**Two-slot counter toaster for sandwiches, with tongs**

**Who and why**
- Bars and cafés toast filled sandwiches one at a time while serving drinks. Staff need to load, lift out and serve without touching hot bread or watching the clock.
- Each slot has its own pair of tongs, which must hold the sandwich without a hand on them.

**What it must do**
- Take sandwiches 15 to 25 mm thick, of bread up to 100 × 100 mm.
- Tongs open at least 80 mm at the mouth and need no more than 35 N to hold open. Grips are held bare-handed.
- Each slot is set and used alone, for up to 7 minutes. It switches itself off, can be heard to finish, and shows when it is on.
- Crumbs come out at the front, without tools or lifting the toaster.

**Limits**
- At most 240 wide, 360 deep (with cord entry, without cord) and 310 mm high with tongs in place.
- At most 6 kg without cord.
- 230 V, at most 1.4 kW, on an earthed CEE 7/7 plug, which fits either way round.

**Duty and safety**
- 100 sandwiches a day, back to back at lunch; wiped daily with a wet cloth.
- A 200 N squeeze on the grips, in or out of the slot, and 1.5 N·m on a control at its end stop must do no damage.
- IEC 60335-2-48. Bare live metal stays at least 3 mm from earthed metal.
- A covered slot or burning bread must cut the power by itself.
- A heating element can be changed in 15 minutes with hand tools.

**Business**
- 3,000 a year.
- Factory cost at most €95. Tooling may add at most €12 a unit over the first three years.
- We make sheet-metal catering equipment. Assembly is by a small team at benches, with hand tools.

**Design reasoning**

**Two long tongs in a narrow footprint**

The tongs set the layout. Bread 100 mm square needs a jaw somewhat larger, and the grips must stand clear of the hot slot. That gives a tong about 268 mm long from grip to rod end. It fits the 360 mm depth but not the 240 mm width, so both slots run front to back, side by side. Two such tongs in line would be 2 × 268 = 536 mm long.

The slots are 41 mm wide at 84 mm centres. The front leans back 18°, so that a standing cook can read the dials. The grips start 27 mm ahead of the slots, over the sloping part of the cover.

**Tongs that close by themselves**

Scissor tongs close when squeezed, so they would let go as soon as the cook did. These work like a clothes peg. Two cranked rods turn on rivets 13 mm above them, and a spring above the axis pushes the grips apart and the jaws together.

The spring is 1.2 mm stainless wire, 12 mm outside, with 9 coils: 70,000 × 1.2⁴ / (8 × 10.8³ × 9) = 1.6 N/mm. With the grips together it is pressed from 45 to 16.8 mm, which is 45 N at 20.4 mm above the axis. From the middle of the grips to their ends, 36 to 32 mm above it, that takes 26 to 29 N. The halves have then turned 49.7° and the ledges stand 109 mm apart.

The arms are 7.14 mm rod, the rolling size for M8, so the grip's thread is rolled on the bare rod. Each jaw is three hairpins of 2.5 mm wire, joined by two cross wires and ending in a ledge. One jaw hangs 4 mm lower, so the ledges pass each other and close the floor under anything up to 25 mm. Grips and caps are moulded phenolic, which stands heat and conducts it poorly.

**Time, without electronics**

An electronic timer needs a board, a supply, relays and a sounder, all near a hot chamber. One bought clockwork unit times, switches and rings a bell, which serves the cost aim. It runs 8 minutes over 270°, with a dot for each minute. It switches both poles, because the plug can be reversed. A neon lamp across each timer's output shows that the slot is on.

**Heat next to bread, live metal away from it**

Each slot has two bought mica cards of 300 W: 4 × 300 = 1,200 W, or 5.2 A. Sheathed rods would be tougher, but they warm slowly and cost more. Bare ribbon needs guards, so 2 mm wires on flat rails stand between it and the tongs. With the play taken up, the ribbon is 3.1 mm from a rail sideways and 3.1 mm in height: √(3.1² + 3.1²) = 4.4 mm.

A rail 200 K hotter than the walls grows 154 × 17 × 10⁻⁶ × 200 = 0.5 mm. Only the lower rails are tacked, at the front; the rest slide in their holes.

The cards enter through slits in the chamber's rear wall. Their terminals sit behind it, away from drips and knives. Access from above would mean taking off the cover, which is welded to the sides. Here one card comes out after four panel screws, two strip screws and four nuts.

A manual-reset cut-out lies flat on that wall at the end of each slot. Its 280 °C setting must sit above back-to-back use and below a covered slot.

**Crumbs past the feet**

A tray as wide as the 161 mm chamber would run into the feet, which are only 135 mm apart at the top. So the heat shields slope in, 35° from vertical, to a 112 mm window in the base. The tray below is 127 mm wide at the front and 120 mm at the rear, which helps it find its guide. It pulls out by a folded tab.

Outside the shields, 25 mm channels carry cooling air from the base up to the rear vents.

**Tools only where they pay**

The case and chamber are 0.8 mm sheet, and every fold has the same inside radius. The toaster takes roughly half a square metre of it, so 1.0 mm would add about 0.8 kg and use up the mass margin. The visible case is stainless 304, for wet wiping; the base and chamber are cheaper 430.

At 3,000 a year the large panels are cut by laser or turret punch and folded, without dies of their own. The two sides are the exception. Each outline has eight corners, and folded sides would mean 16 corners to weld and grind on every toaster. Drawn pans have none.

Small pieces used four or more times also earn tools: pivot plates, links and brass element links are stamped, spring pegs headed, grips, caps and feet moulded. The two knobs are injection moulded. Jaws, guards and arms come from wire and rod benders.

Timers, cards, lamps, cut-outs, terminal block, gland, cord and fasteners are bought.

**Building from the inside out**

1. Weld the guard baskets and tack them to the front wall. Fit the cut-outs and earth stud to the rear wall and slide it on to the rails.
2. Rivet on the shields, then screw on the partition, which is also the chamber's roof.
3. Screw the chamber, tray guide and feet to the base. Thread the leads, then fit cards, strip and links.
4. Weld the cover to the sides and lower this hood over the chassis. Its slot collars drop into the roof's windows. Screw up the base.
5. Connect the cord at the rear panel and screw it on.
6. Connect the timers and lamps on the leads' slack, hook the front panel behind the cover and drive two screws.
7. Weld each tong half, rivet the pairs, then add springs, grips and caps.
8. Test earth and insulation, then add tray and tongs.

**Check against the brief**

*Sandwiches:* met. The jaws are 122 × 116 mm and close to 13 mm. Round a 30 mm sandwich they are 38 mm wide, inside the 41 mm slot.

*Tong opening and effort:* the opening is met, 109 mm. The effort is 29 N by the spring's rate, but the spring's upper side closes up about as the grips meet, so the last few degrees are to be tested. So is the grips' temperature.

*Separate slots, time, signals:* met, with 8 minutes, a bell and a lamp for each.

*Crumbs:* met, but only by way of the chute. The slots span 125 mm and the tray narrows to 120 mm.

*Size:* met, 215 × 324 × 280 mm, from knobs to gland and over the grips.

*Mass:* met, 5.24 kg without cord.

*Supply:* met on the cards' rating, 1,200 W.

*200 N squeeze:* missed in the slot. The jaws then press on the guards with (200 × 29.8 − 400) / 147 = 38 N, or 6.3 N a leg. At the weld that gives 6.3 × 134 / 1.53 = 552 MPa, and soft 304 yields near 215 MPa, so the jaws take a set from about 90 N. Wire of 3.5 mm would just stand it cold, at 6.3 × 134 / 4.21 = 201 MPa, but would double the jaws' weight and shade more bread. That counts on all six legs, yet the outer four stand beside the guard wires, so the middle two take more. Before release the jaws must have wire thicker than that, with more than 4 mm between their ledges, and a 200 N squeeze in the hot slot must settle its size. The arms would bend too: squeezed at the middle of the grips, they see 200 × 51.7 / 35.8 = 289 MPa where the handle meets the crank, and twist adds to that lower down. They need thicker rod, sized at the crank's foot. Out of the slot, grips and pegs meet and share the squeeze; to be tested.

*1.5 N·m on a knob:* to be tested with the chosen timer, whose inner stops take it.

*Live clearance:* met, 4.4 mm. The rest of the standard is to be tested.

*Covered slot, burning bread:* missed so far; the cut-outs' place and their 280 °C setting are still to be tested. The cut-out cannot tell a stuck timer from back-to-back use. Bread could catch fire behind a stuck timer, so before release the cut-out must be placed and set to cut the power when it does, tried with the timer held on. The model doesn't have this change or those to the jaws and arms yet: its cut-outs still lie flat on the rear wall, untried, and its jaws are still 2.5 mm wire with ledges 4 mm apart, on arms of 7.14 mm rod.

*Daily duty and wiping:* to be tested. No thermostat corrects for a hot chamber, so the cook must shorten the time at lunch.

*Element change:* to be timed.

*Cost and tooling:* not costed. Clockwork timers, 430 inside, one gauge and die-free panels serve them; the drawn sides are the largest tooling risk.

design.py (build123d, millimetres) builds the pieces and their assembly, and ends with product, the parts list, where each made piece names the folder of its shop programs. Its other words: bodies: what moves as one, the first standing still; joins: how the copies of a body hold; joints: a tree, each at 0 in the pose drawn; after: joints that move first; holds_by: the pair that keeps a setting, or hand, or load; loose: taken away before the rest moves; stops: copies that meet at the end of a range; springs: their two ends; cables: drawn only; order: each copy with the way it comes from, and how far; show: about six seconds of the product at work; comes_out: pulls right out; yearly: how many are made in a year; spec: the ratings, loads, sizes and flows of such a product. Part 1 of 2:

FILE: design.py
"""Two-slot catering toaster with sandwich tongs, 230 V 1200 W."""
from math import asin, atan2, cos, degrees, hypot, radians, sin, tan

from build123d import *


# Sheet: one gauge and one inside radius for all folded pieces
T, BEND_R, RELIEF, SEAM = 0.8, 1, 1.5, 0.4
NOTCH = T + BEND_R + RELIEF / 2  # a corner notch reaches past the bend
M3_CLEAR, M4_CLEAR, RIVET_HOLE, TAPPING_PILOT = 3.4, 4.5, 3.1, 2.2
ENGRAVE, LINE_W = 0.3, 0.4

# Case; its outline is seen from the side, as (y, z)
WIDTH, PANEL_W, HEIGHT, FOOT_H = 215, 187, 223, 22
CHIN, FRONT_L, LEAN, SLOPE, LIP = 26, 153, 18, 30, 13
DEPTH, REAR_BEVEL, REAR_LIP = 282, 18, 10  # the cover ends above the heating cards, so that they come out at the rear
UP_FRONT = Vector(0, 1).rotate(Axis.Z, -LEAN)
TOE, NOSE = Vector(CHIN, FOOT_H), Vector(0, FOOT_H + CHIN)
BROW = NOSE + UP_FRONT * FRONT_L
CROWN = Vector(BROW.X + (HEIGHT - BROW.Y) / tan(radians(SLOPE)), HEIGHT)
NAPE, SHOULDER = Vector(DEPTH - REAR_BEVEL, HEIGHT), Vector(DEPTH, HEIGHT - REAR_BEVEL)
HIP, HEEL = Vector(DEPTH, FOOT_H + REAR_BEVEL), Vector(DEPTH - REAR_BEVEL, FOOT_H)
DOWN_BACK, FLOOR = (SHOULDER - NAPE).normalized(), FOOT_H + T
SIDE_BEVEL, SIDE_R, SCREW_X = 11, 3.5, 88.5
RIM_X = 84.5  # a drawn rim can't step inward, so it lies under the panels and not flush with them
INNER_W = 2 * RIM_X - 1
GAP, TONGUE_SET, TONGUE_LAP = 0.8, 9, 9.5  # the front's tongue hooks behind the cover's lip
SIGN_UP, SIGN_SIDE, SIGN_BAND, WAVE_PITCH = 26, 34, 2, 3.5

# Slots and controls
SLOT_XS, SLOT_W, SLOT_Y, SLOT_L = (-42, 42), 41, 186, 132
COLLAR_H, SLOT_R = 11, 1.2  # the slots' long edges are turned down into the chamber's roof
DIAL_UP, DIAL_R, DOT_D, MINUTES, SWEEP, LAMP_UP, LAMP_D = 40.5, 28, 1.6, 8, 270, 85.5, 15
SKIRT_D, SKIRT_H, BOSS_D, BOSS_FOOT, KNOB_H, KNOB_LIFT = 46, 3, 26, 6, 26, 1
POINTER_ROOT, POINTER_TIP, POINTER_H, POINTER_SLOPE = 14.5, 8, 14, 35
KNOB_WALL, CLIP_T, CLIP_L, CLIP_BITE, TIP_PLAY = 2.3, 0.4, 6, 0.25, 0.5
SHAFT_D, SHAFT_FLAT, SHAFT_L = 6, 4.5, 25  # standard 6 mm flatted shaft
TAB_W, TAB_T, TAB_L = 6.3, 0.8, 8  # DIN 46244 push-on tabs
TIMER_D, TIMER_L, TIMER_PITCH, SWITCH_UP, SWITCH_BACK, TAB_PITCH = 50, 22, 28, 33, 20, 11
LAMP_THREAD, LAMP_L, LAMP_TAB = 12, 24, 3  # M12x1

# Underside and rear
FOOT_TOP, FOOT_TIP, FOOT_X = 25, 17, 80
GUIDE_W, GUIDE_H, GUIDE_FRONT = 131, 9, 29
PULL_W, PULL_H, PULL_R, PULL_Y, PULL_Z = 84, 17, 11, 2, 18
FOOT_YS, FOOT_WEB, FOOT_BORE, WASHER_T = (42, 248), 6, 10.5, 0.8
GUIDE_REAR, WING_W, WING_YS, WING_X, WING_SCREW_Y = 268, 17, (55, 233), 74.5, 90
TRAY_WS, TRAY_H, TRAY_FRONT, TRAY_Z = (127, 120), 7, 76, FOOT_H - GUIDE_H + T  # narrower at the rear, to find the guide's mouth
BASE_LIP, BASE_SCREW_YS, REAR_SCREW_ZS = 10, (75, 215), (60, 175)
VENT, BASE_VENTS, BASE_VENT_Y, REAR_VENTS, REAR_VENT_ZS = (36, 4), (42, 10, 3, 5), 65, (41, 7, 4, 2), (96, 195.5)
INLET, INLETS, INLET_Y = (22, 4), (7, 44, 2, 2), 92  # room air for the bay and the side channels, beside the tray
GLAND_AT, GLAND_D = (-40, 62), 16

# Toasting chamber
CHAMBER_W, CHAMBER_L, CHAMBER_TOP, FLANGE, FLANGE_HOLE, RIVET_ZS = 161, 144, 214, 12, 7, (94, 200)
KNEE_Z, CHUTE_ANGLE, WINDOW_W, LEG_L, LEG_NOTCH, LEG_SCREW_Y = 80, 35, 112, 100, 10, 40  # the shields close in to a chute over the tray
CARD_X, CARD_Z, CARD_H, CARD_T, CARD_EDGE, CARD_PLAY = 30, 146, 124, 1, 2, 0.6
PRONG_W, PRONG_L, PRONG_PITCH, RIBBON, RIBBON_GRID = 12, 6, 90, (62, 1.5), (66, 9.5, 2, 12)
WIRE_D, WIRE_R, GUARD_X, GUARD_ZS, GUARDS, GUARD_PITCH = 2, 3, 22.5, (82, 211), 11, 12.9  # the guards' tips stand back under the collars
RAIL_T, RAIL_W, RAIL_L, RAIL_PLAY, RAIL_ZS = 2, 4, 154, 0.6, (87, 205)
PARTITION_Y, PARTITION_FOOT, ROOF_PLAY = 97, 13, 0.8
BUSH_X, BUSH_Z, BUSH_D, DUCT_W, DUCT_H = 69, 38, 12, 21, 25  # the leads run outside the chute, under its slopes
SLACK_Y, SLACK_Z = 82, 145  # and loop up behind the timers, so that they reach the front panel while it is off

# Terminal bay behind the chamber, out of the drips and the glow
STUD_X, STUD_PITCH, STUD_OUT, STUD_L, CREEPAGE, LINK_W, LINK_T = 24, 20, 10, 6, 5, 8, 0.8
STRIP_Z, STRIP_W, WELD_NUT_H, LOCK_T, EARTH_AT = 110, 14, 3.5, 0.4, (32, 62)
BLOCK_AT, BLOCK_SIZE, BLOCK_POLE, BLOCK_WEB = (0, 62), (39, 20, 14), 15, 11
CUTOUT_Z, CUTOUT_D, CUTOUT_H, CUTOUT_PITCH, CUTOUT_EAR, CUTOUT_TAB, RESET_D = 178, 16, 12, 24, 0.8, 10, 4  # one on the end of each slot
WALL_Y = SLOT_Y + CHAMBER_L / 2 + T

# Tongs, measured from their pivot
ROD_D = 25.4 * 9 / 32  # stock rod at the rolling size of M8
ROD_R, ROD_X, PIVOT_UP, SPLAY, RISE, DIP = 10, 15, 13, 15, 47, 4.5
TONG_Y, REAR_PIVOT, PLATE_W, REAR_LINK_W = 108, 100, 12, 9
GRIP_START, GRIP_L, GRIP_D, GRIP_SMALL, NECK_D, NECK_L, CAP_D, CAP_H = 15, 95, 25, 19, 16, 8, 22, 1.5
SPRING_UP, SPRING_D, SPRING_WIRE, SPRING_COILS = 15, 12, 1.2, 9
SPRING_FREE, PEG_D, PEG_COLLAR = 45, 6, 1
ROD_RUN, ROD_END, THREAD_D, THREAD_PITCH, THREAD_L = 156, 45, 8, 1.25, 24
GRIP_BORE, GRIP_HOLLOW, BORE_DRAFT, SPIGOT_L, GLUE_GAP = 18.5, 58, 1.5, 8, 0.1
PLATE_T, PIVOT_HOLE, PIVOT_PLAY, LIFT = 1.5, 3.2, 0.3, 150
JAW_D, JAW_LOOPS, JAW_PITCH, CROSS_D, CROSS_AT = 2.5, 3, 24, 1.5, (0.3, 0.8)
CROSS_L = (2 * JAW_LOOPS - 1) * JAW_PITCH + 1  # inside the jaws and short of their ends, so that nothing can hook in the slot
JAW_TOP, JAW_KNEE, JAW_HEEL = ROD_X - (ROD_D + JAW_D) / 2, Vector(15.5, -31), Vector(7.75, -147)
LEDGE_LAP = 4  # one jaw hangs this much lower: the ledges pass each other until the upper one meets its legs
LEDGE_TIP = ((WIRE_R + JAW_D)**2 - WIRE_R**2)**0.5 - WIRE_R - (JAW_HEEL + (JAW_KNEE - JAW_HEEL).normalized() * LEDGE_LAP).X
JAW = [Vector(JAW_TOP, -9.5), Vector(JAW_TOP, -21), JAW_KNEE, JAW_HEEL, Vector(LEDGE_TIP, JAW_HEEL.Y)]  # crank, taper and level ledge
PLATE_L = ROD_X * cos(radians(SPLAY)) + PIVOT_UP * sin(radians(SPLAY)) - ROD_D / 2
PEG_CONE = SPRING_D / 2 * tan(radians(SPLAY))
SEAT_X = PLATE_L / cos(radians(SPLAY)) + SPRING_UP * tan(radians(SPLAY)) - PEG_CONE - PEG_COLLAR
PIVOT_GRIP = 2 * (PLATE_T + PIVOT_PLAY)  # shouldered rivets, which keep this play when set, are drawn plain

# Planes, paths and patterns
UP, DOWN = (Align.CENTER, Align.CENTER, Align.MIN), (Align.CENTER, Align.CENTER, Align.MAX)
FRONT = Plane((0, NOSE.X, NOSE.Y), (1, 0, 0)).rotated((90 - LEAN, 0, 0))
ROOF = Plane((0, BROW.X, BROW.Y), (1, 0, 0)).rotated((SLOPE, 0, 0))
REAR = Plane((0, DEPTH, 0), (-1, 0, 0), (0, 1, 0))
WALL = REAR.offset(WALL_Y - DEPTH)
BAY = Plane((0, PARTITION_Y, 0), (1, 0, 0), (0, -1, 0))
FLIP, TURN = Rot(180, 0, 0), {1: Location(), -1: Rot(0, 0, 180)}
HANDLE = Pos(0, 0, RISE) * Rot(90 + DIP, 0, 0)
ARM_PATH = [Vector(0, ROD_RUN, 0), Vector(), HANDLE.position, (HANDLE * Pos(0, 0, ROD_END)).position]
LOOP_PATH = [Vector(p.X, side * JAW_PITCH / 2, p.Y) for side in (-1, 1) for p in JAW[::-side]]
GUARD_PATH = [Vector(side * GUARD_X, 0, z) for side in (-1, 1) for z in GUARD_ZS[::side]]
DOTS = [Vector(x, DIAL_UP) + Vector(0, DIAL_R).rotate(Axis.Z, -SWEEP * m / MINUTES) for x in SLOT_XS for m in range(MINUTES + 1)]
CARD_MIDDLES = [(x + side * CARD_X, CARD_Z) for x in SLOT_XS for side in (-1, 1)]
RAILS = [(x + side * (GUARD_X + (WIRE_D + RAIL_T) / 2), z) for x in SLOT_XS for side in (-1, 1) for z in RAIL_ZS]
RIVET_Y = CHAMBER_L / 2 + FLANGE_HOLE
RIM_SCREWS = [Pos(0, CHIN / 2, FOOT_H + CHIN / 2) * Rot(135, 0, 0), *[Pos(0, y, FOOT_H) * FLIP for y in BASE_SCREW_YS],
              *[Pos(0, DEPTH, z) * Rot(-90, 0, 0) for z in REAR_SCREW_ZS]]
CASE_SCREWS = [Pos(side * SCREW_X, 0) * place for place in RIM_SCREWS for side in (-1, 1)]  # 2 in the front, 4 in the base, 4 in the rear
FEET = [Pos(side * FOOT_X, y, FOOT_H) for side in (-1, 1) for y in FOOT_YS]
WING_SCREWS = [Pos(side * WING_X, y, FOOT_H) for y in (WING_SCREW_Y, SLOT_Y - LEG_SCREW_Y, SLOT_Y + LEG_SCREW_Y) for side in (-1, 1)]
LEG_HOLES = [Pos(WING_X - CHAMBER_W / 2, side * LEG_SCREW_Y, FLOOR + T) for side in (-1, 1)]
ROOF_SCREWS = [Pos(x, SLOT_Y + end * RIVET_Y, CHAMBER_TOP + T) for end in (-1, 1) for x in SLOT_XS]
BLOCK, EARTH = REAR.location * Pos(*BLOCK_AT, -T) * Rot(0, 180, 0), WALL.location * Pos(*EARTH_AT)
BLOCK_SCREW, BLOCK_PIP = (Pos(side * BLOCK_POLE / 2, 0) for side in (-1, 1))  # between its three poles
CARD_STUDS = [Pos(STUD_X - CARD_X, WALL_Y - SLOT_Y + STUD_OUT, up * STUD_PITCH / 2) * Rot(-90, 0, 0) for up in (-1, 1)]
TIMER_TABS = [Pos((i - 1.5) * TAB_PITCH, SWITCH_UP, -SWITCH_BACK) for i in range(4)]  # live in, live out, neutral out, neutral in


def shifted(points, by):
    """The polyline moved to its right."""
    normals = [(b - a).normalized().cross(Vector(0, 0, 1)) for a, b in zip(points, points[1:])]
    return [p + (m + n) * by / (1 + m.dot(n)) for p, m, n in zip(points, normals[:1] + normals, normals + normals[-1:])]


def folded(*points):
    """The section of a folded sheet whose metal lies to the right of the points."""
    face = [Vector(p) for p in points]
    back = shifted(face, T)
    with BuildSketch() as section:
        with BuildLine():
            for line, outside in ((face, -1), (back, 1)):
                last = line[0]
                for a, b, c in zip(line, line[1:], line[2:]):
                    come, go = (b - a).normalized(), (c - b).normalized()
                    reach = (BEND_R + T * (come.cross(go).Z * outside > 0)) * (go - come).length / (go + come).length
                    Line(last, b - come * reach)
                    last = TangentArc(b - come * reach, b + go * reach, tangent=come) @ 1
                Line(last, line[-1])
            Line(face[0], back[0])
            Line(face[-1], back[-1])
        make_face()
    return section.sketch


def folded_u(width, height, floor=0):
    return folded((width / 2, floor + height), (width / 2, floor), (-width / 2, floor), (-width / 2, floor + height))


def flange(start, end, *points):
    """A folded section that runs from start to end; its points are (to the right of that way, up)."""
    way = Vector(end) - Vector(start)
    return extrude(Plane(start, way.cross(Vector(0, 0, 1)), -way) * folded(*points), way.length, dir=way)


def bent_wire(points, d, radius):
    with BuildPart() as wire:
        with BuildLine():
            FilletPolyline(points, radius=radius)
        with BuildSketch(Plane(points[0], z_dir=points[1] - points[0])):
            Circle(d / 2)
        sweep()
    return wire.part


# Case
def case_outline(inset):
    return shifted([HEEL, TOE, NOSE, BROW, CROWN, NAPE, SHOULDER, HIP, HEEL, TOE], inset)[-2:0:-1]


def side_form(depth, edge=RIM_X):
    """The solid that lies depth inside the right side's outer skin, from x = edge outward."""
    with BuildPart() as form:
        with BuildSketch(Plane.YZ):
            Polygon(*case_outline(T + SIDE_R), align=None)
        extrude(amount=WIDTH / 2 - SIDE_R)
        chamfer(form.faces().sort_by(Axis.X)[-1].edges(), SIDE_BEVEL - SIDE_R * (2 - 2**0.5))
        offset(amount=SIDE_R - depth, kind=Kind.ARC)
        split(bisect_by=Plane.YZ.offset(edge))
    return form.part


def make_right_side():
    with BuildPart() as side:
        add(side_form(0))
        add(side_form(T), mode=Mode.SUBTRACT)
        with Locations(CASE_SCREWS[1::2]):
            Hole(M4_CLEAR / 2, 3 * T)
    return side.part


def make_left_side():
    return mirror(make_right_side(), Plane.YZ)


def hot_sign():
    """The lines of the hot-surface warning: a double triangle, a bar and three waves."""
    with BuildLine() as sign:
        for reach in (SIGN_SIDE / 3**0.5, SIGN_SIDE / 3**0.5 - 2 * SIGN_BAND):
            FilletPolyline([Vector(0, reach).rotate(Axis.Z, a) for a in (0, 120, 240)], radius=1, close=True)
        for y in (-5.5, -4):
            Line((-2 * WAVE_PITCH, y), (2 * WAVE_PITCH, y))
        for x in (-WAVE_PITCH, 0, WAVE_PITCH):
            ThreePointArc((x, -2), (x - 0.8, 0), (x, 2))
            ThreePointArc((x, 2), (x + 0.8, 4), (x, 6))
    return [Pos(0, SIGN_UP) * wire for wire in Wire.combine(sign.edges())]


def make_cover():
    half = SLOT_L / 2 - RELIEF
    collar = flange((SLOT_W / 2, -half), (SLOT_W / 2, half), (0, -COLLAR_H), (0, 0), (NOTCH, 0))
    with BuildPart() as cover:
        with BuildSketch(Plane.YZ):
            add(folded(BROW - UP_FRONT * LIP, BROW, CROWN, NAPE, NAPE + DOWN_BACK * REAR_LIP))
        extrude(amount=PANEL_W / 2, both=True)
        with BuildSketch(Plane.XY.offset(HEIGHT)), Locations([(x, SLOT_Y) for x in SLOT_XS]):
            RectangleRounded(SLOT_W + 2 * NOTCH, SLOT_L, SLOT_R)
        extrude(amount=-T, mode=Mode.SUBTRACT)
        with Locations([(x, SLOT_Y, HEIGHT) for x in SLOT_XS]), PolarLocations(0, 2):
            add(collar)
        with BuildSketch(ROOF):
            trace(hot_sign(), LINE_W)
        extrude(amount=-ENGRAVE, mode=Mode.SUBTRACT)
    return cover.part


def make_front_panel():
    seam, inward = FRONT_L - LIP, UP_FRONT.rotate(Axis.Z, -90)
    knee = NOSE + UP_FRONT * (seam - GAP)
    with BuildPart() as panel:
        with BuildSketch(Plane.YZ):
            add(folded(TOE, NOSE, NOSE + UP_FRONT * (seam - SEAM)))
        extrude(amount=PANEL_W / 2, both=True)
        with BuildSketch(FRONT):
            with Locations((0, seam)):  # notch between the ears
                Rectangle(INNER_W + 2 * RELIEF, 2 * (GAP + T + RELIEF))
            with Locations([(x, DIAL_UP) for x in SLOT_XS]):
                Circle(SHAFT_D / 2 + 1)
                with GridLocations(TIMER_PITCH, 0, 2, 1):
                    Circle(M4_CLEAR / 2)
            with Locations([(x, LAMP_UP) for x in SLOT_XS]):
                Circle(LAMP_THREAD / 2 + 0.25)
        extrude(amount=-T, mode=Mode.SUBTRACT)
        with BuildSketch(Plane.YZ):  # tongue
            add(folded(knee - UP_FRONT * LIP, knee, knee + inward * TONGUE_SET, knee + UP_FRONT * (GAP + TONGUE_LAP) + inward * T))
        extrude(amount=INNER_W / 2, both=True)
        with BuildSketch(FRONT), Locations(DOTS):  # a dot for each minute
            Circle(DOT_D / 2)
        extrude(amount=-ENGRAVE, mode=Mode.SUBTRACT)
        with Locations(CASE_SCREWS[:2]):
            Hole(M4_CLEAR / 2, 2 * T)
    return panel.part


def make_rear_panel():
    with BuildPart() as panel:
        with BuildSketch(Plane.YZ):
            add(folded(NAPE + DOWN_BACK * (REAR_LIP + SEAM), SHOULDER, HIP, HEEL))
        extrude(amount=PANEL_W / 2, both=True)
        with BuildSketch(REAR):
            with Locations([(0, z) for z in REAR_VENT_ZS]), GridLocations(*REAR_VENTS):  # below and above the live parts
                SlotOverall(*VENT)
            with Locations([(x, CUTOUT_Z) for x in SLOT_XS]):  # for the reset buttons
                Circle(RESET_D / 2 + 1)
            with Locations(BLOCK_AT), Locations(BLOCK_SCREW, BLOCK_PIP):
                Circle(M3_CLEAR / 2)
            with Locations(GLAND_AT):
                Circle(GLAND_D / 2 + 0.25)
        extrude(amount=-T, mode=Mode.SUBTRACT)
        with BuildSketch(Plane((0, HIP.X, HIP.Y), (-1, 0, 0), (0, 1, -1))):  # room air comes in under the cord and its block
            with Locations((0, -REAR_BEVEL / 2)), GridLocations(*REAR_VENTS[:3], 1):
                SlotOverall(*VENT)
        extrude(amount=-T, mode=Mode.SUBTRACT)
        with Locations(CASE_SCREWS[6:]):
            Hole(M4_CLEAR / 2, T)
    return panel.part


def inlets():
    with BuildSketch() as slots:
        with Locations((-WING_X, INLET_Y), (WING_X, INLET_Y)), GridLocations(*INLETS):
            SlotOverall(*INLET, rotation=90)
    return slots.sketch


def make_base():
    toe, heel, lip = TOE + Vector(T * 2**0.5, 0), HEEL - Vector(T * 2**0.5, 0), Vector(BASE_LIP, 0)
    with BuildPart() as base:
        with BuildSketch(Plane.YZ):  # lips behind the lower bevels
            add(folded(heel + lip.rotate(Axis.Z, 45), heel, toe, toe + lip.rotate(Axis.Z, 135)))
        extrude(amount=INNER_W / 2, both=True)
        with Locations((0, (toe.X + heel.X) / 2, FOOT_H)):
            Box(PANEL_W, heel.X - toe.X - 2 * RELIEF, T, align=UP)
        with BuildSketch(Plane.XY.offset(FOOT_H)):
            with Locations((0, SLOT_Y)):  # crumb window, the whole mouth of the chute
                Rectangle(WINDOW_W, CHAMBER_L)
            with Locations((0, BASE_VENT_Y)), GridLocations(*BASE_VENTS):
                SlotOverall(*VENT)
            add(inlets())
        extrude(amount=T, mode=Mode.SUBTRACT)
        with Locations(CASE_SCREWS[2:6] + WING_SCREWS + FEET):
            Hole(M4_CLEAR / 2, T)
    return base.part


def make_tray_guide():
    half, floor, wing = GUIDE_W / 2, FOOT_H - GUIDE_H, FOOT_H - T
    with BuildPart() as guide:
        with BuildSketch(Plane.XZ.offset(-GUIDE_FRONT)):
            add(folded_u(GUIDE_W, GUIDE_H - NOTCH, floor))
        extrude(amount=GUIDE_FRONT - GUIDE_REAR + NOTCH)
        with BuildSketch(Plane.XZ.offset(-WING_YS[0])):  # wings between the feet
            add(folded((half + WING_W, wing), (half, wing), (half, floor), (-half, floor), (-half, wing), (-half - WING_W, wing)))
        extrude(amount=WING_YS[0] - WING_YS[1])
        with BuildSketch(Plane.YZ):  # rear stop
            add(folded((GUIDE_REAR, FOOT_H), (GUIDE_REAR, floor), (WING_YS[1], floor)))
        extrude(amount=PULL_W / 2, both=True)
        with BuildSketch(Plane.XY.offset(wing)):
            add(inlets())
        extrude(amount=T, mode=Mode.SUBTRACT)
        with Locations(WING_SCREWS):
            Hole(M4_CLEAR / 2, T)
    return guide.part

def make_crumb_tray():
    """A pan with four walls. The end walls lean out at 45 degrees, and the front one runs on as the tongue."""
    step, rise = PULL_Z - TRAY_Z, TRAY_H - T / 2**0.5
    front, rear = (Vector(w / 2 - NOTCH, y, TRAY_Z) for w, y in zip(TRAY_WS, (TRAY_FRONT, GUIDE_REAR - T - rise - RELIEF)))
    run, shoulder = (rear - front).length, (TRAY_FRONT - RELIEF - step + RELIEF / 2, PULL_Z - RELIEF / 2)
    ramp = [(TRAY_FRONT, TRAY_Z), (TRAY_FRONT - RELIEF, TRAY_Z)]
    with BuildPart() as tray:
        with BuildSketch(Plane.XY.offset(TRAY_Z)):
            Polygon((0, front.Y), (front.X, front.Y), (rear.X, rear.Y), (0, rear.Y), align=None)
        extrude(amount=T)
        add(flange(front, rear, (NOTCH, TRAY_H), (NOTCH, 0), (0, 0)))
        with BuildSketch(Plane(front, rear - front, (rear - front).cross(Vector(0, 0, 1))).offset(NOTCH)) as ears:  # they close the corners
            Polygon((-NOTCH - RELIEF, NOTCH), (run + NOTCH + RELIEF, NOTCH), (run + TRAY_H, TRAY_H), (-TRAY_H, TRAY_H), align=None)
            fillet(ears.vertices().group_by(Axis.Y)[-1], 1.5)
        extrude(amount=-T)
        mirror(about=Plane.YZ)
        with BuildSketch(Plane.YZ):  # rear wall
            add(folded((GUIDE_REAR - T, TRAY_Z + rise), (rear.Y + RELIEF, TRAY_Z), (rear.Y, TRAY_Z)))
        extrude(amount=rear.X, both=True)
        with BuildSketch(Plane.YZ):  # front wall
            add(folded(*ramp, shoulder))
        extrude(amount=front.X, both=True)
        with BuildSketch(Plane.YZ):  # tongue and pull tab
            add(folded(*ramp, (TRAY_FRONT - RELIEF - step, PULL_Z), (PULL_Y + T, PULL_Z), (PULL_Y + T, PULL_Z + T - PULL_H)))
        extrude(amount=PULL_W / 2, both=True)
        fillet(tray.edges().filter_by(Axis.Y).group_by(Axis.Z)[0], PULL_R)
    return tray.part


def make_foot():
    with BuildPart() as foot:
        Cone(FOOT_TIP / 2, FOOT_TOP / 2, FOOT_H, align=UP)
        fillet(foot.edges().sort_by(Axis.Z)[0], 0.5)
        Cone(FOOT_BORE / 2 + 0.5, FOOT_BORE / 2, FOOT_H - FOOT_WEB, align=UP, mode=Mode.SUBTRACT)
        Hole(M4_CLEAR / 2)
    return foot.part

def pointer(inset):
    """The knob's pointer, or with an inset the room that is cored out of it."""
    root, tip, ends = POINTER_ROOT / 2 - inset, POINTER_TIP / 2 - inset, (BOSS_D / 2 - 2 * KNOB_WALL, SKIRT_D / 2 - inset)
    ramp = Plane((0, SKIRT_D / 2, POINTER_H), (1, 0, 0)).rotated((-POINTER_SLOPE, 0, 0))
    with BuildPart() as wedge:
        with BuildSketch():
            Polygon((-root, ends[0]), (root, ends[0]), (tip, ends[1]), (-tip, ends[1]), align=None)
        extrude(amount=KNOB_H - KNOB_WALL - inset, taper=1.5)
        split(bisect_by=ramp.offset(-inset), keep=Keep.BOTTOM)
        with BuildSketch(ramp):  # index line
            Rectangle(1.4, 12)
        extrude(amount=-0.4, dir=(0, 0, 1), mode=Mode.SUBTRACT)
    return wedge.part


def flatted(more=0):
    with BuildSketch() as section:
        Circle((SHAFT_D + more) / 2)
        split(bisect_by=Plane.XZ.offset(SHAFT_FLAT - (SHAFT_D - more) / 2), keep=Keep.BOTTOM)
    return section.sketch


def make_knob():
    skirt, boss, hub, bore = SKIRT_D / 2, BOSS_D / 2, SHAFT_D / 2 + 2, SHAFT_L - KNOB_LIFT
    roof, dome = KNOB_H - KNOB_WALL, (boss - 2.2, KNOB_H - 0.4)
    with BuildPart() as knob:
        with BuildSketch(Plane.XZ) as profile:
            with BuildLine():
                Polyline((0, KNOB_H + 1), (0, 0), (skirt, 0), (skirt - 0.1, SKIRT_H), (boss, BOSS_FOOT), (boss - 0.8, KNOB_H), (boss - 2, KNOB_H), dome)
                TangentArc((0, KNOB_H + 1), dome, tangent=(1, 0))
            make_face()
            fillet(profile.vertices().filter_by_position(Axis.X, boss - 1, skirt - 0.05), 0.8)
        revolve()
        add(pointer(0))
        with BuildSketch(Plane.XZ) as core:  # the hollow clears the timer's screws
            Polygon((hub, 0), (skirt - KNOB_WALL, 0), (skirt - 4, 2.6), (boss - KNOB_WALL, 3.5), (boss - KNOB_WALL - 0.8, roof), (hub + 0.4, roof), align=None)
            fillet(core.vertices().filter_by_position(Axis.Y, 1, roof), 1)
        revolve(mode=Mode.SUBTRACT)
        add(pointer(KNOB_WALL), mode=Mode.SUBTRACT)
        with BuildSketch():  # straight seat for the clip
            add(flatted(2 * CLIP_T))
        extrude(amount=CLIP_L, mode=Mode.SUBTRACT)
        with BuildSketch(Plane.XY.offset(CLIP_L)):  # guide for the shaft's tip
            add(flatted(TIP_PLAY))
        extrude(amount=bore - CLIP_L, taper=0.55, mode=Mode.SUBTRACT)
    return knob.part


# Toasting chamber
def chamber_wall():
    """What both ends of the chamber share. The inner face lies on XZ and looks toward +y; all flanges point outward."""
    with BuildPart() as wall:
        with BuildSketch(Plane.YZ):
            add(folded((-FLANGE, CHAMBER_TOP), (0, CHAMBER_TOP), (0, FLOOR)))
        extrude(amount=CHAMBER_W / 2 - NOTCH, both=True)
        with BuildSketch(Plane.XY.offset(KNEE_Z + NOTCH)):
            add(folded_u(CHAMBER_W, FLANGE), rotation=180)
        extrude(amount=CHAMBER_TOP - KNEE_Z - 2 * NOTCH)
        with BuildSketch(Plane.XZ), Locations(RAILS), Locations((0, RAIL_PLAY / 2)):  # the rails lie on the holes' lower edges
            Rectangle(RAIL_T + RAIL_PLAY, RAIL_W + RAIL_PLAY)
        extrude(amount=T, mode=Mode.SUBTRACT)
        with Locations([Pos(0, -FLANGE_HOLE, z) * Rot(0, 90, 0) for z in RIVET_ZS]):
            Hole(RIVET_HOLE / 2)
        with Locations([(x, -FLANGE_HOLE, CHAMBER_TOP) for x in SLOT_XS]):
            Hole(TAPPING_PILOT / 2, T)
    return wall.part


def make_end_wall():
    """The chamber's front end."""
    with BuildPart() as wall:
        add(chamber_wall())
        with BuildSketch(Plane.XZ):
            with Locations(CARD_MIDDLES), GridLocations(0, PRONG_PITCH, 1, 2):  # for the cards' prongs
                Rectangle(CARD_T + CARD_PLAY, PRONG_W + CARD_PLAY)
            with Locations((0, FLOOR)), GridLocations(CHAMBER_W, 0, 2, 1):  # the leads pass the lower corners
                Rectangle(2 * DUCT_W, 2 * DUCT_H)
        extrude(amount=T, mode=Mode.SUBTRACT)
    return wall.part


def make_terminal_wall():
    """The chamber's rear end, through which the cards slide in."""
    with BuildPart() as wall:
        add(chamber_wall())
        with BuildSketch(Plane.XZ):
            with Locations(CARD_MIDDLES):
                Rectangle(CARD_EDGE + CARD_PLAY, CARD_H + CARD_PLAY)
            with Locations((-BUSH_X, BUSH_Z), (BUSH_X, BUSH_Z)):
                Circle(BUSH_D / 2 + 0.25)
            with Locations(EARTH_AT, *[(x, STRIP_Z) for x in SLOT_XS]):
                Circle(M4_CLEAR / 2)
            with Locations([(x, CUTOUT_Z) for x in SLOT_XS]), GridLocations(0, CUTOUT_PITCH, 1, 2):
                Circle(M3_CLEAR / 2)
        extrude(amount=T, mode=Mode.SUBTRACT)
    return wall.part


def make_heat_shield():
    """Its inner face lies on YZ and looks toward -x. Below the cards it slopes in to the crumb window, and stands on a foot."""
    run = (CHAMBER_W - WINDOW_W) / 2
    with BuildPart() as shield:
        with BuildSketch(Plane.YZ):
            with Locations((0, CHAMBER_TOP)):
                Rectangle(CHAMBER_L + 2 * FLANGE, CHAMBER_TOP - KNEE_Z - NOTCH, align=(Align.CENTER, Align.MAX))
            with Locations([(y, z) for y in (-RIVET_Y, RIVET_Y) for z in RIVET_ZS]):
                Circle(RIVET_HOLE / 2, mode=Mode.SUBTRACT)
        extrude(amount=T)
        with BuildSketch(Plane.XZ):
            add(folded((T, KNEE_Z + NOTCH), (T, KNEE_Z), (T - run, KNEE_Z - run / tan(radians(CHUTE_ANGLE))), (T - run, FLOOR + T), (0, FLOOR + T)))
        extrude(amount=CHAMBER_L / 2 - SEAM, both=True)
        with Locations((0, 0, FLOOR)), GridLocations(0, CHAMBER_L, 1, 2):  # room for the rear foot's nut
            Box(2 * LEG_NOTCH, CHAMBER_L - LEG_L, T, align=UP, mode=Mode.SUBTRACT)
        with Locations(LEG_HOLES):
            Hole(M4_CLEAR / 2, T)
    return shield.part


def make_partition():
    """It shades the control bay, braces the chamber on the base and runs on over it as its roof."""
    back, half, end = PARTITION_Y + T, SLOT_W / 2 + T + ROOF_PLAY, SLOT_L / 2 + ROOF_PLAY
    lip = flange((half - T, end), (T - half, end), (NOTCH, 0), (0, 0), (0, HEIGHT - T - ROOF_PLAY - CHAMBER_TOP))
    with BuildPart() as partition:
        with BuildSketch(Plane.YZ):
            add(folded((SLOT_Y + RIVET_Y + 4, CHAMBER_TOP), (back, CHAMBER_TOP), (back, FLOOR), (back - PARTITION_FOOT, FLOOR)))
        extrude(amount=CHAMBER_W / 2 + T, both=True)
        with Locations([(x, SLOT_Y, CHAMBER_TOP) for x in SLOT_XS]):  # the cover's collars locate in these windows, and lips close their ends
            Box(2 * half, 2 * (end + NOTCH), T, align=UP, mode=Mode.SUBTRACT)
            with PolarLocations(0, 2):
                add(lip)
        with Locations(BAY), Locations((-BUSH_X, BUSH_Z), (BUSH_X, BUSH_Z)):
            Hole(BUSH_D / 2 + 0.25, T)
        with Locations(ROOF_SCREWS):
            Hole(M3_CLEAR / 2, T)
        with Locations(WING_SCREWS[:2]):
            Hole(M4_CLEAR / 2, 2 * T)
    return partition.part


def make_retaining_strip():
    with BuildPart() as strip:
        with BuildSketch():
            RectangleRounded(CHAMBER_W - 2 * NOTCH, STRIP_W, 2)
        extrude(amount=T)
        with Locations([(x, 0) for x in SLOT_XS]):
            Hole(M4_CLEAR / 2)
    return strip.part


def make_element_link():
    with BuildPart() as link:
        with BuildSketch():
            RectangleRounded(2 * STUD_X + LINK_W, LINK_W, 2)
        extrude(amount=LINK_T)
        with GridLocations(2 * STUD_X, 0, 2, 1):
            Hole(M3_CLEAR / 2)
    return link.part


def make_guard_wire():
    return bent_wire(GUARD_PATH, WIRE_D, WIRE_R)


def make_guard_rail():
    with BuildPart() as rail:
        Box(RAIL_T, RAIL_L, RAIL_W)
    return rail.part


# Tongs
def make_arm():
    with BuildPart() as arm:
        add(bent_wire(ARM_PATH, ROD_D, ROD_R))
        with Locations(HANDLE * Pos(0, 0, ROD_END)):  # rolled M8 thread for the grip
            Cylinder(THREAD_D / 2, THREAD_L, align=DOWN)
    return arm.part


def make_jaw_loop():
    return bent_wire(LOOP_PATH, JAW_D, WIRE_R)


def make_cross_wire():
    with BuildPart() as wire:
        Cylinder(CROSS_D / 2, CROSS_L, rotation=(90, 0, 0))
    return wire.part


def make_pivot_plate():
    with BuildPart() as plate:
        with BuildSketch() as outline:
            Rectangle(PLATE_L, PLATE_W, align=(Align.MIN, Align.CENTER))
            fillet(outline.vertices().group_by(Axis.X)[-1], 1)
            Circle(PLATE_W / 2)
        extrude(amount=PLATE_T)
        Hole(PIVOT_HOLE / 2)
    return plate.part


def make_rear_link():
    """Arches from the rear rivet down to the top of the rod."""
    drop = PIVOT_UP - ROD_D / 2
    radius = (ROD_X**2 + drop**2) / (2 * drop)
    with BuildPart() as link:
        with BuildSketch() as outline:
            SlotArc(Edge.make_circle(radius, Plane((0, -radius, 0)), 0, 90), REAR_LINK_W)
            split(bisect_by=Plane.ZX.offset(-drop))
            fillet(outline.vertices().group_by(Axis.Y)[0], 1)
        extrude(amount=PLATE_T)
        Hole(PIVOT_HOLE / 2)
    return link.part


def make_spring_peg():
    """The collar seats the spring, and its conical back lies along the splayed arm."""
    pin, collar = PEG_D / 2, SPRING_D / 2
    with BuildPart() as peg:
        with BuildSketch(Plane.XZ) as profile:
            Polygon((0, -PEG_COLLAR - PEG_CONE), (collar, -PEG_COLLAR), (collar, 0), (pin, 0), (pin, PEG_L - PEG_TIP), (0, PEG_L), align=None)
            fillet(profile.vertices().filter_by_position(Axis.X, pin, collar), 0.3)
        revolve()
    return peg.part


def make_spring():
    with BuildPart() as spring:
        Cylinder(SPRING_D / 2, 2 * SEAT_X, align=UP)
        Hole(SPRING_D / 2 - SPRING_WIRE)
    return spring.part


def make_grip():
    with BuildPart() as grip:
        with BuildSketch(Plane.XZ) as profile:
            Polygon((0, 0), (NECK_D / 2 - 0.2, 0), (NECK_D / 2, NECK_L), (GRIP_SMALL / 2, NECK_L), (GRIP_D / 2, GRIP_L), (0, GRIP_L), align=None)
            fillet(profile.vertices().filter_by_position(Axis.X, 1, GRIP_SMALL / 2), 0.5)
        revolve()
        with BuildSketch(Plane.XY.offset(GRIP_L)):  # cored from the capped end
            Circle(GRIP_BORE / 2)
        extrude(amount=-GRIP_HOLLOW, taper=BORE_DRAFT, mode=Mode.SUBTRACT)
        Cone(THREAD_D / 2 + 0.5, THREAD_D / 2 + 0.25, NECK_L, align=UP, mode=Mode.SUBTRACT)
        Hole(THREAD_D / 2)
    return grip.part


def make_end_cap():
    with BuildPart() as cap:
        Cylinder(CAP_D / 2, CAP_H, align=UP)
        fillet(cap.edges().sort_by(Axis.Z)[-1], 1)
        with BuildSketch():  # hollow spigot
            Circle(GRIP_BORE / 2 - GLUE_GAP)
            Circle(GRIP_BORE / 2 - 2.2, mode=Mode.SUBTRACT)
        extrude(amount=-SPIGOT_L, taper=BORE_DRAFT)
    return cap.part


# Bought units and standard parts
def make_timer():
    with BuildPart() as timer:
        Cylinder(TIMER_D / 2, TIMER_L, align=DOWN)
        with Locations((0, 0, -TIMER_L)):  # bell
            Cylinder(TIMER_D / 2 + 2, 12, align=DOWN)
        fillet(timer.edges().sort_by(Axis.Z)[0], 8)
        with Locations((0, SWITCH_UP + 4, -SWITCH_BACK)):  # housing of the two contacts
            Box(4 * TAB_PITCH, 22, 12, align=(Align.CENTER, Align.MAX, Align.MIN))
        with Locations(TIMER_TABS):
            Box(TAB_W, TAB_T, TAB_L, align=DOWN)
        Hole(SHAFT_D / 2 + 0.03, TIMER_L - T)
        with GridLocations(TIMER_PITCH, 0, 2, 1):
            Hole(2, 8)
    return timer.part


def make_timer_shaft():
    with BuildPart() as shaft:
        Cylinder(SHAFT_D / 2, TIMER_L, align=DOWN)
        extrude(flatted(), SHAFT_L)
    return shaft.part


def make_knob_clip():
    """A split spring sleeve: two barbs bite into the knob, and a bow presses on the shaft's flat."""
    wall, flat = (SHAFT_D + CLIP_T) / 2, SHAFT_D / 2 - SHAFT_FLAT
    with BuildPart() as clip:
        with BuildSketch():
            add(flatted(2 * CLIP_T))
            add(flatted(), mode=Mode.SUBTRACT)
            Rectangle(2 * CLIP_T, SHAFT_D, align=(Align.CENTER, Align.MIN), mode=Mode.SUBTRACT)
        extrude(amount=CLIP_L)
        with BuildSketch(Plane.XZ):
            Polygon((wall, 2), (wall + CLIP_T / 2 + CLIP_BITE, 2), (wall, CLIP_L - 1), align=None)
            mirror(about=Plane.YZ)
        with BuildSketch(Plane.YZ):
            Polygon((flat, 0), (flat + CLIP_BITE, CLIP_L / 2), (flat, CLIP_L), align=None)
        extrude(amount=0.8, both=True)
    return clip.part


def make_lamp():
    with BuildPart() as lamp:
        for radius, height in ((LAMP_D / 2, 2), (LAMP_D / 3, 3)):  # bezel and lens
            Cylinder(radius, height, align=UP)
            fillet(lamp.edges().sort_by(Axis.Z)[-1], 0.9)
        with Locations((0, 0, 2)), PolarLocations(LAMP_D / 3, 24):  # prisms round the lens
            Box(1, 0.6, 0.5, align=UP)
        Cylinder(LAMP_THREAD / 2, LAMP_L, align=DOWN)
        with Locations((0, 0, -LAMP_L)), GridLocations(2 * LAMP_TAB, 0, 2, 1):
            Box(TAB_T, TAB_W, TAB_L, align=DOWN)
    return lamp.part


def make_heating_card():
    """Mica wound with ribbon on the face toward -x, edged along top and bottom, with two prongs in front and two M3 studs behind."""
    front, wall = -CHAMBER_L / 2, CHAMBER_L / 2 + T
    length, tab = CHAMBER_L + T + WELD_NUT_H - CARD_PLAY / 2, STUD_PITCH + LINK_W + 2 * CREEPAGE
    with BuildPart() as card:
        with BuildSketch(Plane.YZ):
            with Locations((front + length / 2, 0)):
                Rectangle(length, CARD_H)
            with Locations((front - PRONG_L / 2, 0)), GridLocations(0, PRONG_PITCH, 1, 2):
                RectangleRounded(PRONG_L + 6, PRONG_W, 3)
        extrude(amount=CARD_T / 2, both=True)
        with Locations((0, front + length / 2)), Locations((0, 0, 2 - CARD_H / 2), (0, 0, CARD_H / 2 - 2)):
            Box(CARD_EDGE, length, 4)
        with BuildSketch(Plane.YZ), GridLocations(*RIBBON_GRID):
            Rectangle(*RIBBON)
        extrude(amount=-CARD_T / 2 - 0.3)
        with Locations((0, wall, 0)):  # through the wall, the lead-outs lie between two leaves of mica
            Box(CARD_EDGE, 2 * STUD_OUT, tab)
        with Locations(CARD_STUDS):  # the bare brackets stand clear of the wall
            Box(2 * (CARD_X - STUD_X), LINK_W, 1, align=DOWN)
            Cylinder(1.5, STUD_L, align=UP)
    return card.part


def make_terminal_block():
    with BuildPart() as block:
        Box(*BLOCK_SIZE, align=UP)
        with Locations(BLOCK_PIP):  # keeps it from turning
            Cylinder(1.5, T, align=DOWN)
        with Locations((0, 0, BLOCK_SIZE[2])):
            with Locations(BLOCK_SCREW):
                Hole(M3_CLEAR / 2)
            with GridLocations(BLOCK_POLE, BLOCK_SIZE[1] / 2, 3, 2):
                Hole(2, 3)
        with BuildSketch(Plane.XY.offset(BLOCK_WEB)), Locations(BLOCK_SCREW):  # pocket for the nut
            RegularPolygon(2.9, 6, major_radius=False, rotation=30)
        extrude(amount=BLOCK_SIZE[2], mode=Mode.SUBTRACT)
    return block.part


def make_cutout():
    with BuildPart() as cutout:
        with BuildSketch():
            SlotCenterToCenter(CUTOUT_PITCH, 8, rotation=90)
        extrude(amount=CUTOUT_EAR)
        with GridLocations(0, CUTOUT_PITCH, 1, 2):
            Hole(M3_CLEAR / 2)
        Cylinder(CUTOUT_D / 2, CUTOUT_H, align=UP)
        Cylinder(RESET_D / 2, DEPTH - WALL_Y + 1, align=UP)  # the reset button reaches through the rear panel
        with Locations((0, 0, CUTOUT_TAB)):
            Box(CUTOUT_D + 2 * TAB_L, TAB_W, TAB_T)
    return cutout.part


def make_cutout_stud():  # ISO 7380 M3
    """It comes through the wall, so that the cut-out lies flat on the sheet. A tong rides over its low dome."""
    with BuildPart() as stud:
        with BuildSketch(Plane.XZ):
            with BuildLine():
                Polyline((1.2, 1.65), (0, 1.65), (0, -STUD_L), (1.5, -STUD_L), (1.5, 0), (2.85, 0), (2.85, 0.25))
                RadiusArc((1.2, 1.65), (2.85, 0.25), 3.3)
            make_face()
        revolve()
        with BuildSketch(Plane.XY.offset(1.65)):
            RegularPolygon(1, 6, major_radius=False)
        extrude(amount=-1, mode=Mode.SUBTRACT)
    return stud.part


def ring_terminal(d):  # DIN 46234
    with BuildPart() as terminal:
        Cylinder(d, TAB_T, align=UP)
        Box(3, 12, TAB_T, align=(Align.CENTER, Align.MAX, Align.MIN))
        with Locations((0, -9.5, 1.6)):  # crimped barrel
            Cylinder(1.6, 5, rotation=(90, 0, 0))
        Hole(d / 2 + 0.15)
    return terminal.part


def make_plug():  # CEE 7/7
    with BuildPart() as plug:
        Cone(7, 18.5, 32, align=UP)
        with Locations((0, 0, 32)):
            Cylinder(18.5, 18, align=UP)
            with GridLocations(0, 19, 1, 2):
                Cylinder(2.4, 37, align=UP)
    return plug.part


def bush(bore, *steps):
    """A bored round part; each step is (diameter, from, to) along z."""
    with BuildPart() as part:
        for d, start, end in steps:
            with Locations((0, 0, start)):
                Cylinder(d / 2, end - start, align=UP)
        Hole(bore / 2)
    return part.part


def screw(d, length):
    head_d, head_h = {2.9: (5.5, 2.4), 3: (5.6, 2.4), 4: (8, 3.1)}[d]
    with BuildPart() as pan:
        Cylinder(head_d / 2, head_h, align=UP)
        fillet(pan.edges().sort_by(Axis.Z)[-1], 0.7 * head_h)
        Cylinder(d / 2, length, align=DOWN)
        with Locations((0, 0, head_h)), PolarLocations(0, 2, angular_range=180):
            Box(d, d / 4, head_h, mode=Mode.SUBTRACT)
    return pan.part

def nut(d, flats, height, sides=6):
    with BuildPart() as part:
        with BuildSketch():
            RegularPolygon(flats / 2, sides, major_radius=False, rotation=180 / sides)
        extrude(amount=height)
        Hole(d / 2)
    return part.part


def rivet(grip):
    with BuildPart() as pin:
        with BuildSketch(Plane.XZ):
            with BuildLine():
                Polyline((2.6, 0), (1.5, 0), (1.5, -grip), (2.6, -grip))
                TangentArc((0, 1.8), (2.6, 0), tangent=(1, 0))
                TangentArc((0, -grip - 1.8), (2.6, -grip), tangent=(1, 0))
                Line((0, 1.8), (0, -grip - 1.8))
            make_face()
        revolve()
    return pin.part


# Places
DIALS, LAMPS = ([FRONT.location * Pos(x, up) for x in SLOT_XS] for up in (DIAL_UP, LAMP_UP))
CHAMBER = Pos(0, SLOT_Y)
ENDS = [CHAMBER * TURN[side] * Pos(0, -CHAMBER_L / 2) for side in (1, -1)]
SHIELDS = [CHAMBER * TURN[side] * Pos(CHAMBER_W / 2, 0) for side in (-1, 1)]
CARDS = [Pos(x, SLOT_Y, z) * Rot(0, 180 * (1 - i % 2), 0) for i, (x, z) in enumerate(CARD_MIDDLES)]  # the left card of a slot lies upside down
STRIP = WALL.location * Pos(0, STRIP_Z, WELD_NUT_H)
LINKS = [WALL.location * Pos(-x, CARD_Z + up * STUD_PITCH / 2, STUD_OUT) for x in SLOT_XS for up in (-1, 1)]  # neutral below, live above
OUTER_STUDS, INNER_STUDS = ([link * Pos(way * side * STUD_X, 0, LINK_T) for link, side in zip(LINKS, (1, 1, -1, -1))] for way in (1, -1))
RINGS = [OUTER_STUDS[0], INNER_STUDS[1] * TURN[-1], OUTER_STUDS[2], INNER_STUDS[3] * TURN[-1]]
NUT_SEATS = [ring * Pos(0, 0, TAB_T) for ring in RINGS] + INNER_STUDS[::2] + OUTER_STUDS[1::2]
CUTOUTS = [WALL.location * Pos(-x, CUTOUT_Z) for x in SLOT_XS]
CUTOUT_EARS = [cutout * Pos(0, side * CUTOUT_PITCH / 2) for cutout in CUTOUTS for side in (-1, 1)]
BUSHES = [plane.location * Pos(side * way * BUSH_X, BUSH_Z) for plane, way in ((BAY, 1), (WALL, -1)) for side in (-1, 1)]
GLAND, PLUG = REAR.location * Pos(*GLAND_AT), Pos(0, DEPTH + 45, 18.5) * Rot(0, -90, 0)
TONGS = [Pos(x, TONG_Y, HEIGHT + ROD_D / 2 + PIVOT_UP) for x in SLOT_XS]

HALVES = [(tong, side) for tong in TONGS for side in (-1, 1)]
ARMS = [tong * Pos(side * ROD_X, 0, -PIVOT_UP) * Rot(0, side * SPLAY, 0) for tong, side in HALVES]
GRIPS = [arm * HANDLE * Pos(0, 0, GRIP_START) for arm in ARMS]
JAWS = [tong * Pos(0, SLOT_Y - TONG_Y, side * LEDGE_LAP / 2) * TURN[side] for tong, side in HALVES]
JAW_HIGH, JAW_LOW = shifted([JAW_KNEE, JAW_HEEL], (JAW_D + CROSS_D) / 2)
CROSSINGS = [JAW_HIGH + (JAW_LOW - JAW_HIGH) * share for share in CROSS_AT]
ON_PIVOT = Rot(90, 0, 0) * Pos(0, 0, -PLATE_T - PIVOT_PLAY / 2)
GRIP_END = (GRIPS[1] * Pos(0, 0, GRIP_L)).position - TONGS[0].position
OPEN = round(2 * degrees(atan2(GRIP_END.X, GRIP_END.Z) - asin(GRIP_D / 2 / hypot(GRIP_END.X, GRIP_END.Z))), 1)  # the grips meet
PEG_TIP = PEG_D / 2 * tan(radians(OPEN / 2))
PEG_L = SEAT_X - SPRING_UP * tan(radians(OPEN / 2))  # the pegs meet as the grips do, so that a hard squeeze is borne at both ends

if __name__ == "__main__":
    m4x5, m4x6, m4x12, st2_9, m3_nut, m4_nut = screw(4, 5), screw(4, 6), screw(4, 12), screw(2.9, 6.5), nut(3, 5.5, 2.4), nut(4, 7, 3.2)
    weld_nut, lamp_nut, washer = nut(4, 7, WELD_NUT_H, sides=4), nut(LAMP_THREAD, 18, 6), bush(4.3, (9, 0, WASHER_T))
    wire_bush, bush_clip = bush(8.5, (16, 0, 3), (BUSH_D, -6, 0)), bush(BUSH_D, (19, 0, 1))  # clips and lock washers are drawn without their teeth
    m3_washer, m3_ring, cutout_stud = bush(3.2, (6, 0, LOCK_T)), ring_terminal(3), make_cutout_stud()
    sheet_rivet, pivot_rivet = rivet(2 * T), rivet(PIVOT_GRIP)
    foot, shield, cutout = make_foot(), make_heat_shield(), make_cutout()
    guard, rail, card, link = make_guard_wire(), make_guard_rail(), make_heating_card(), make_element_link()
    timer, shaft, knob, knob_clip, lamp = make_timer(), make_timer_shaft(), make_knob(), make_knob_clip(), make_lamp()
    arm, plate, rear_link, peg, spring = make_arm(), make_pivot_plate(), make_rear_link(), make_spring_peg(), make_spring()
    loop, cross, grip, cap = make_jaw_loop(), make_cross_wire(), make_grip(), make_end_cap()
    behind = Pos(0, 0, -T) * FLIP  # on the far face of a sheet
    assembly = Compound(children=[
        Location() * make_base(),  # Base-1
        Location() * make_left_side(),  # Left side-1
        Location() * make_right_side(),  # Right side-1
        Location() * make_cover(),  # Cover-1
        Location() * make_front_panel(),  # Front panel-1
        Location() * make_rear_panel(),  # Rear panel-1
        Location() * make_tray_guide(),  # Tray guide-1
        Location() * make_crumb_tray(),  # Crumb tray-1
        *[place * m4x6 for place in CASE_SCREWS],  # Case screw
        *[place * Pos(0, 0, -T) * behind * weld_nut for place in CASE_SCREWS],  # Weld nut
        *[place * behind * m4x6 for place in WING_SCREWS],  # Guide screw
        *[place * Pos(0, 0, -FOOT_H) * foot for place in FEET],  # Foot
        *[place * FLIP * Pos(0, 0, FOOT_WEB) * washer for place in FEET],  # Foot washer
        *[place * FLIP * Pos(0, 0, FOOT_WEB + WASHER_T) * m4x12 for place in FEET],  # Foot screw
        *[place * Pos(0, 0, T) * weld_nut for place in FEET],  # Base nut
        ENDS[0] * make_end_wall(),  # End wall-1
        ENDS[1] * make_terminal_wall(),  # Terminal wall-1
        *[STRIP * Pos(x, 0, -WELD_NUT_H) * weld_nut for x in SLOT_XS],  # Wall nut
        *[place * shield for place in SHIELDS],  # Heat shield
        *[side * place * weld_nut for side in SHIELDS for place in LEG_HOLES],  # Leg nut
        Location() * make_partition(),  # Partition-1
        *[place * Pos(0, 0, 2 * T) * weld_nut for place in WING_SCREWS[:2]],  # Partition nut
        *[place * st2_9 for place in ROOF_SCREWS],  # Roof screw
        *[CHAMBER * Pos(side * (CHAMBER_W / 2 + T), -RIVET_Y, z) * Rot(0, side * 90, 0) * sheet_rivet for side in (-1, 1) for z in RIVET_ZS],  # Front rivet
        *[CHAMBER * Pos(side * (CHAMBER_W / 2 + T), RIVET_Y, z) * Rot(0, side * 90, 0) * sheet_rivet for side in (-1, 1) for z in RIVET_ZS],  # Rear rivet
        *[CHAMBER * Pos(x, (i - (GUARDS - 1) / 2) * GUARD_PITCH) * guard for x in SLOT_XS for i in range(GUARDS)],  # Guard wire
        *[CHAMBER * Pos(x, 0, z) * rail for x, z in RAILS],  # Guard rail
        *[place * card for place in CARDS],  # Heating card
        STRIP * make_retaining_strip(),  # Retaining strip-1
        *[STRIP * Pos(x, 0, T) * m4x5 for x in SLOT_XS],  # Strip screw
        *[place * link for place in LINKS],  # Element link
        *[place * m3_ring for place in RINGS],  # Ring terminal
        *[seat * m3_washer for seat in NUT_SEATS],  # Link washer
        *[seat * Pos(0, 0, LOCK_T) * m3_nut for seat in NUT_SEATS],  # Link nut
        *[place * wire_bush for place in BUSHES],  # Wire bush
        *[place * behind * bush_clip for place in BUSHES],  # Bush clip
        BLOCK * make_terminal_block(),  # Terminal block-1
        BLOCK * BLOCK_SCREW * behind * screw(3, 16),  # Block screw-1
        BLOCK * BLOCK_SCREW * Pos(0, 0, BLOCK_WEB) * m3_nut,  # Block nut-1
        *[place * cutout for place in CUTOUTS],  # Thermal cut-out
        *[place * behind * cutout_stud for place in CUTOUT_EARS],  # Cut-out stud
        *[place * Pos(0, 0, CUTOUT_EAR) * m3_nut for place in CUTOUT_EARS],  # Cut-out nut
        EARTH * behind * screw(4, 10),  # Earth stud-1
        EARTH * bush(4.3, (8, 0, 0.5)),  # Toothed washer-1
        *[EARTH * Pos(0, 0, z) * m4_nut for z in (0.5, 4.5)],  # Earth nut
        EARTH * Pos(0, 0, 3.7) * TURN[-1] * ring_terminal(4),  # Earth ring terminal-1
        GLAND * bush(7, (GLAND_D, -8, 0), (21, 0, 3.5), (15.2, 3.5, 5.5), (21.2, 5.5, 21), (17, 21, 25)),  # Cord gland-1
        GLAND * behind * nut(GLAND_D, 24, 8),  # Gland nut-1
        PLUG * make_plug(),  # Mains plug-1
        *[dial * Pos(0, 0, -T) * timer for dial in DIALS],  # Timer
        *[dial * shaft for dial in DIALS],  # Timer shaft
        *[dial * Pos(side * TIMER_PITCH / 2, 0) * m4x6 for dial in DIALS for side in (-1, 1)],  # Timer screw
        *[dial * Pos(0, 0, KNOB_LIFT) * knob for dial in DIALS],  # Knob
        *[dial * Pos(0, 0, KNOB_LIFT) * knob_clip for dial in DIALS],  # Knob clip
        *[place * lamp for place in LAMPS],  # Lamp
        *[place * behind * lamp_nut for place in LAMPS],  # Lamp nut
        *[place * arm for place in ARMS],  # Arm
        *[tong * TURN[side] * Rot(0, SPLAY, 0) * ON_PIVOT * plate for tong, side in HALVES],  # Pivot plate
        *[tong * Pos(0, REAR_PIVOT) * TURN[side] * ON_PIVOT * rear_link for tong, side in HALVES],  # Rear link
        *[tong * Pos(0, y - PIVOT_GRIP / 2) * Rot(90, 0, 0) * pivot_rivet for tong in TONGS for y in (0, REAR_PIVOT)],  # Pivot rivet
        *[tong * Pos(side * SEAT_X, 0, SPRING_UP) * Rot(0, -side * 90, 0) * peg for tong, side in HALVES],  # Spring peg
        *[tong * Pos(-SEAT_X, 0, SPRING_UP) * Rot(0, 90, 0) * spring for tong in TONGS],  # Spring
        *[jaw * Pos(0, (2 * i + 1 - JAW_LOOPS) * JAW_PITCH) * loop for jaw in JAWS for i in range(JAW_LOOPS)],  # Jaw loop
        *[jaw * Pos(at.X, 0, at.Y) * cross for jaw in JAWS for at in CROSSINGS],  # Cross wire
        *[place * grip for place in GRIPS],  # Grip
        *[place * Pos(0, 0, GRIP_L) * cap for place in GRIPS],  # End cap
    ])

ABOVE, BELOW, AHEAD, BEHIND, LEFT, RIGHT = [0, 0, 1], [0, 0, -1], [0, -1, 0], [0, 1, 0], [-1, 0, 0], [1, 0, 0]
OUT, IN = list(FRONT.z_dir), list(-FRONT.z_dir)
SLOTS, OUTWARD = list(enumerate(("left", "right"))), (-1, 1)
INNER, OUTER = (1, 2), (0, 3)  # the two halves of each tong
SS304, STEEL, TIMER = "stainless steel 304", "stainless steel", "two-pole clockwork timer switch with bell, 8 min, 250 V 16 A"


def copies(name, count, group=0):
    """The names of the group-th set of count copies."""
    return [f"{name}-{group * count + i + 1}" for i in range(count)]


def made(names, material, finish=STEEL, **more):
    return {name: {"folder": name.lower().replace(" ", "_"), "material": material, "finish": finish, **more} for name in names.split(", ")}


def bought(names, what, finish=STEEL, **more):
    return {name: {"bought": what, "finish": finish, **more} for name in names.split(", ")}


def point(place, *at):
    return list((place * Pos(*at)).position)


def thread(male, d, pitch, place, length):
    return {"male": male, "d": d, "pitch": pitch, "from": point(place), "to": point(place, 0, 0, length)}


def put(names, side=None, travel=30):
    return {"put": names.split(", ") if isinstance(names, str) else names} | ({"from": side, "travel": travel} if side else {})


def welded_to_arm(h):
    return [f"{name}-{h + 1}" for name in ("Rear link", "Pivot plate", "Spring peg")] + copies("Jaw loop", JAW_LOOPS, h)


def half(h):
    return [f"{name}-{h + 1}" for name in ("Arm", "Grip", "End cap")] + welded_to_arm(h) + copies("Cross wire", 2, h)


def on(place, at, along):
    return ["frame", point(place, *at), list((place * Pos(*along)).position - place.position)]


def lead(colour, *through):
    return {"d": 2.4, "finish": f"{colour} silicone", "through": list(through)}
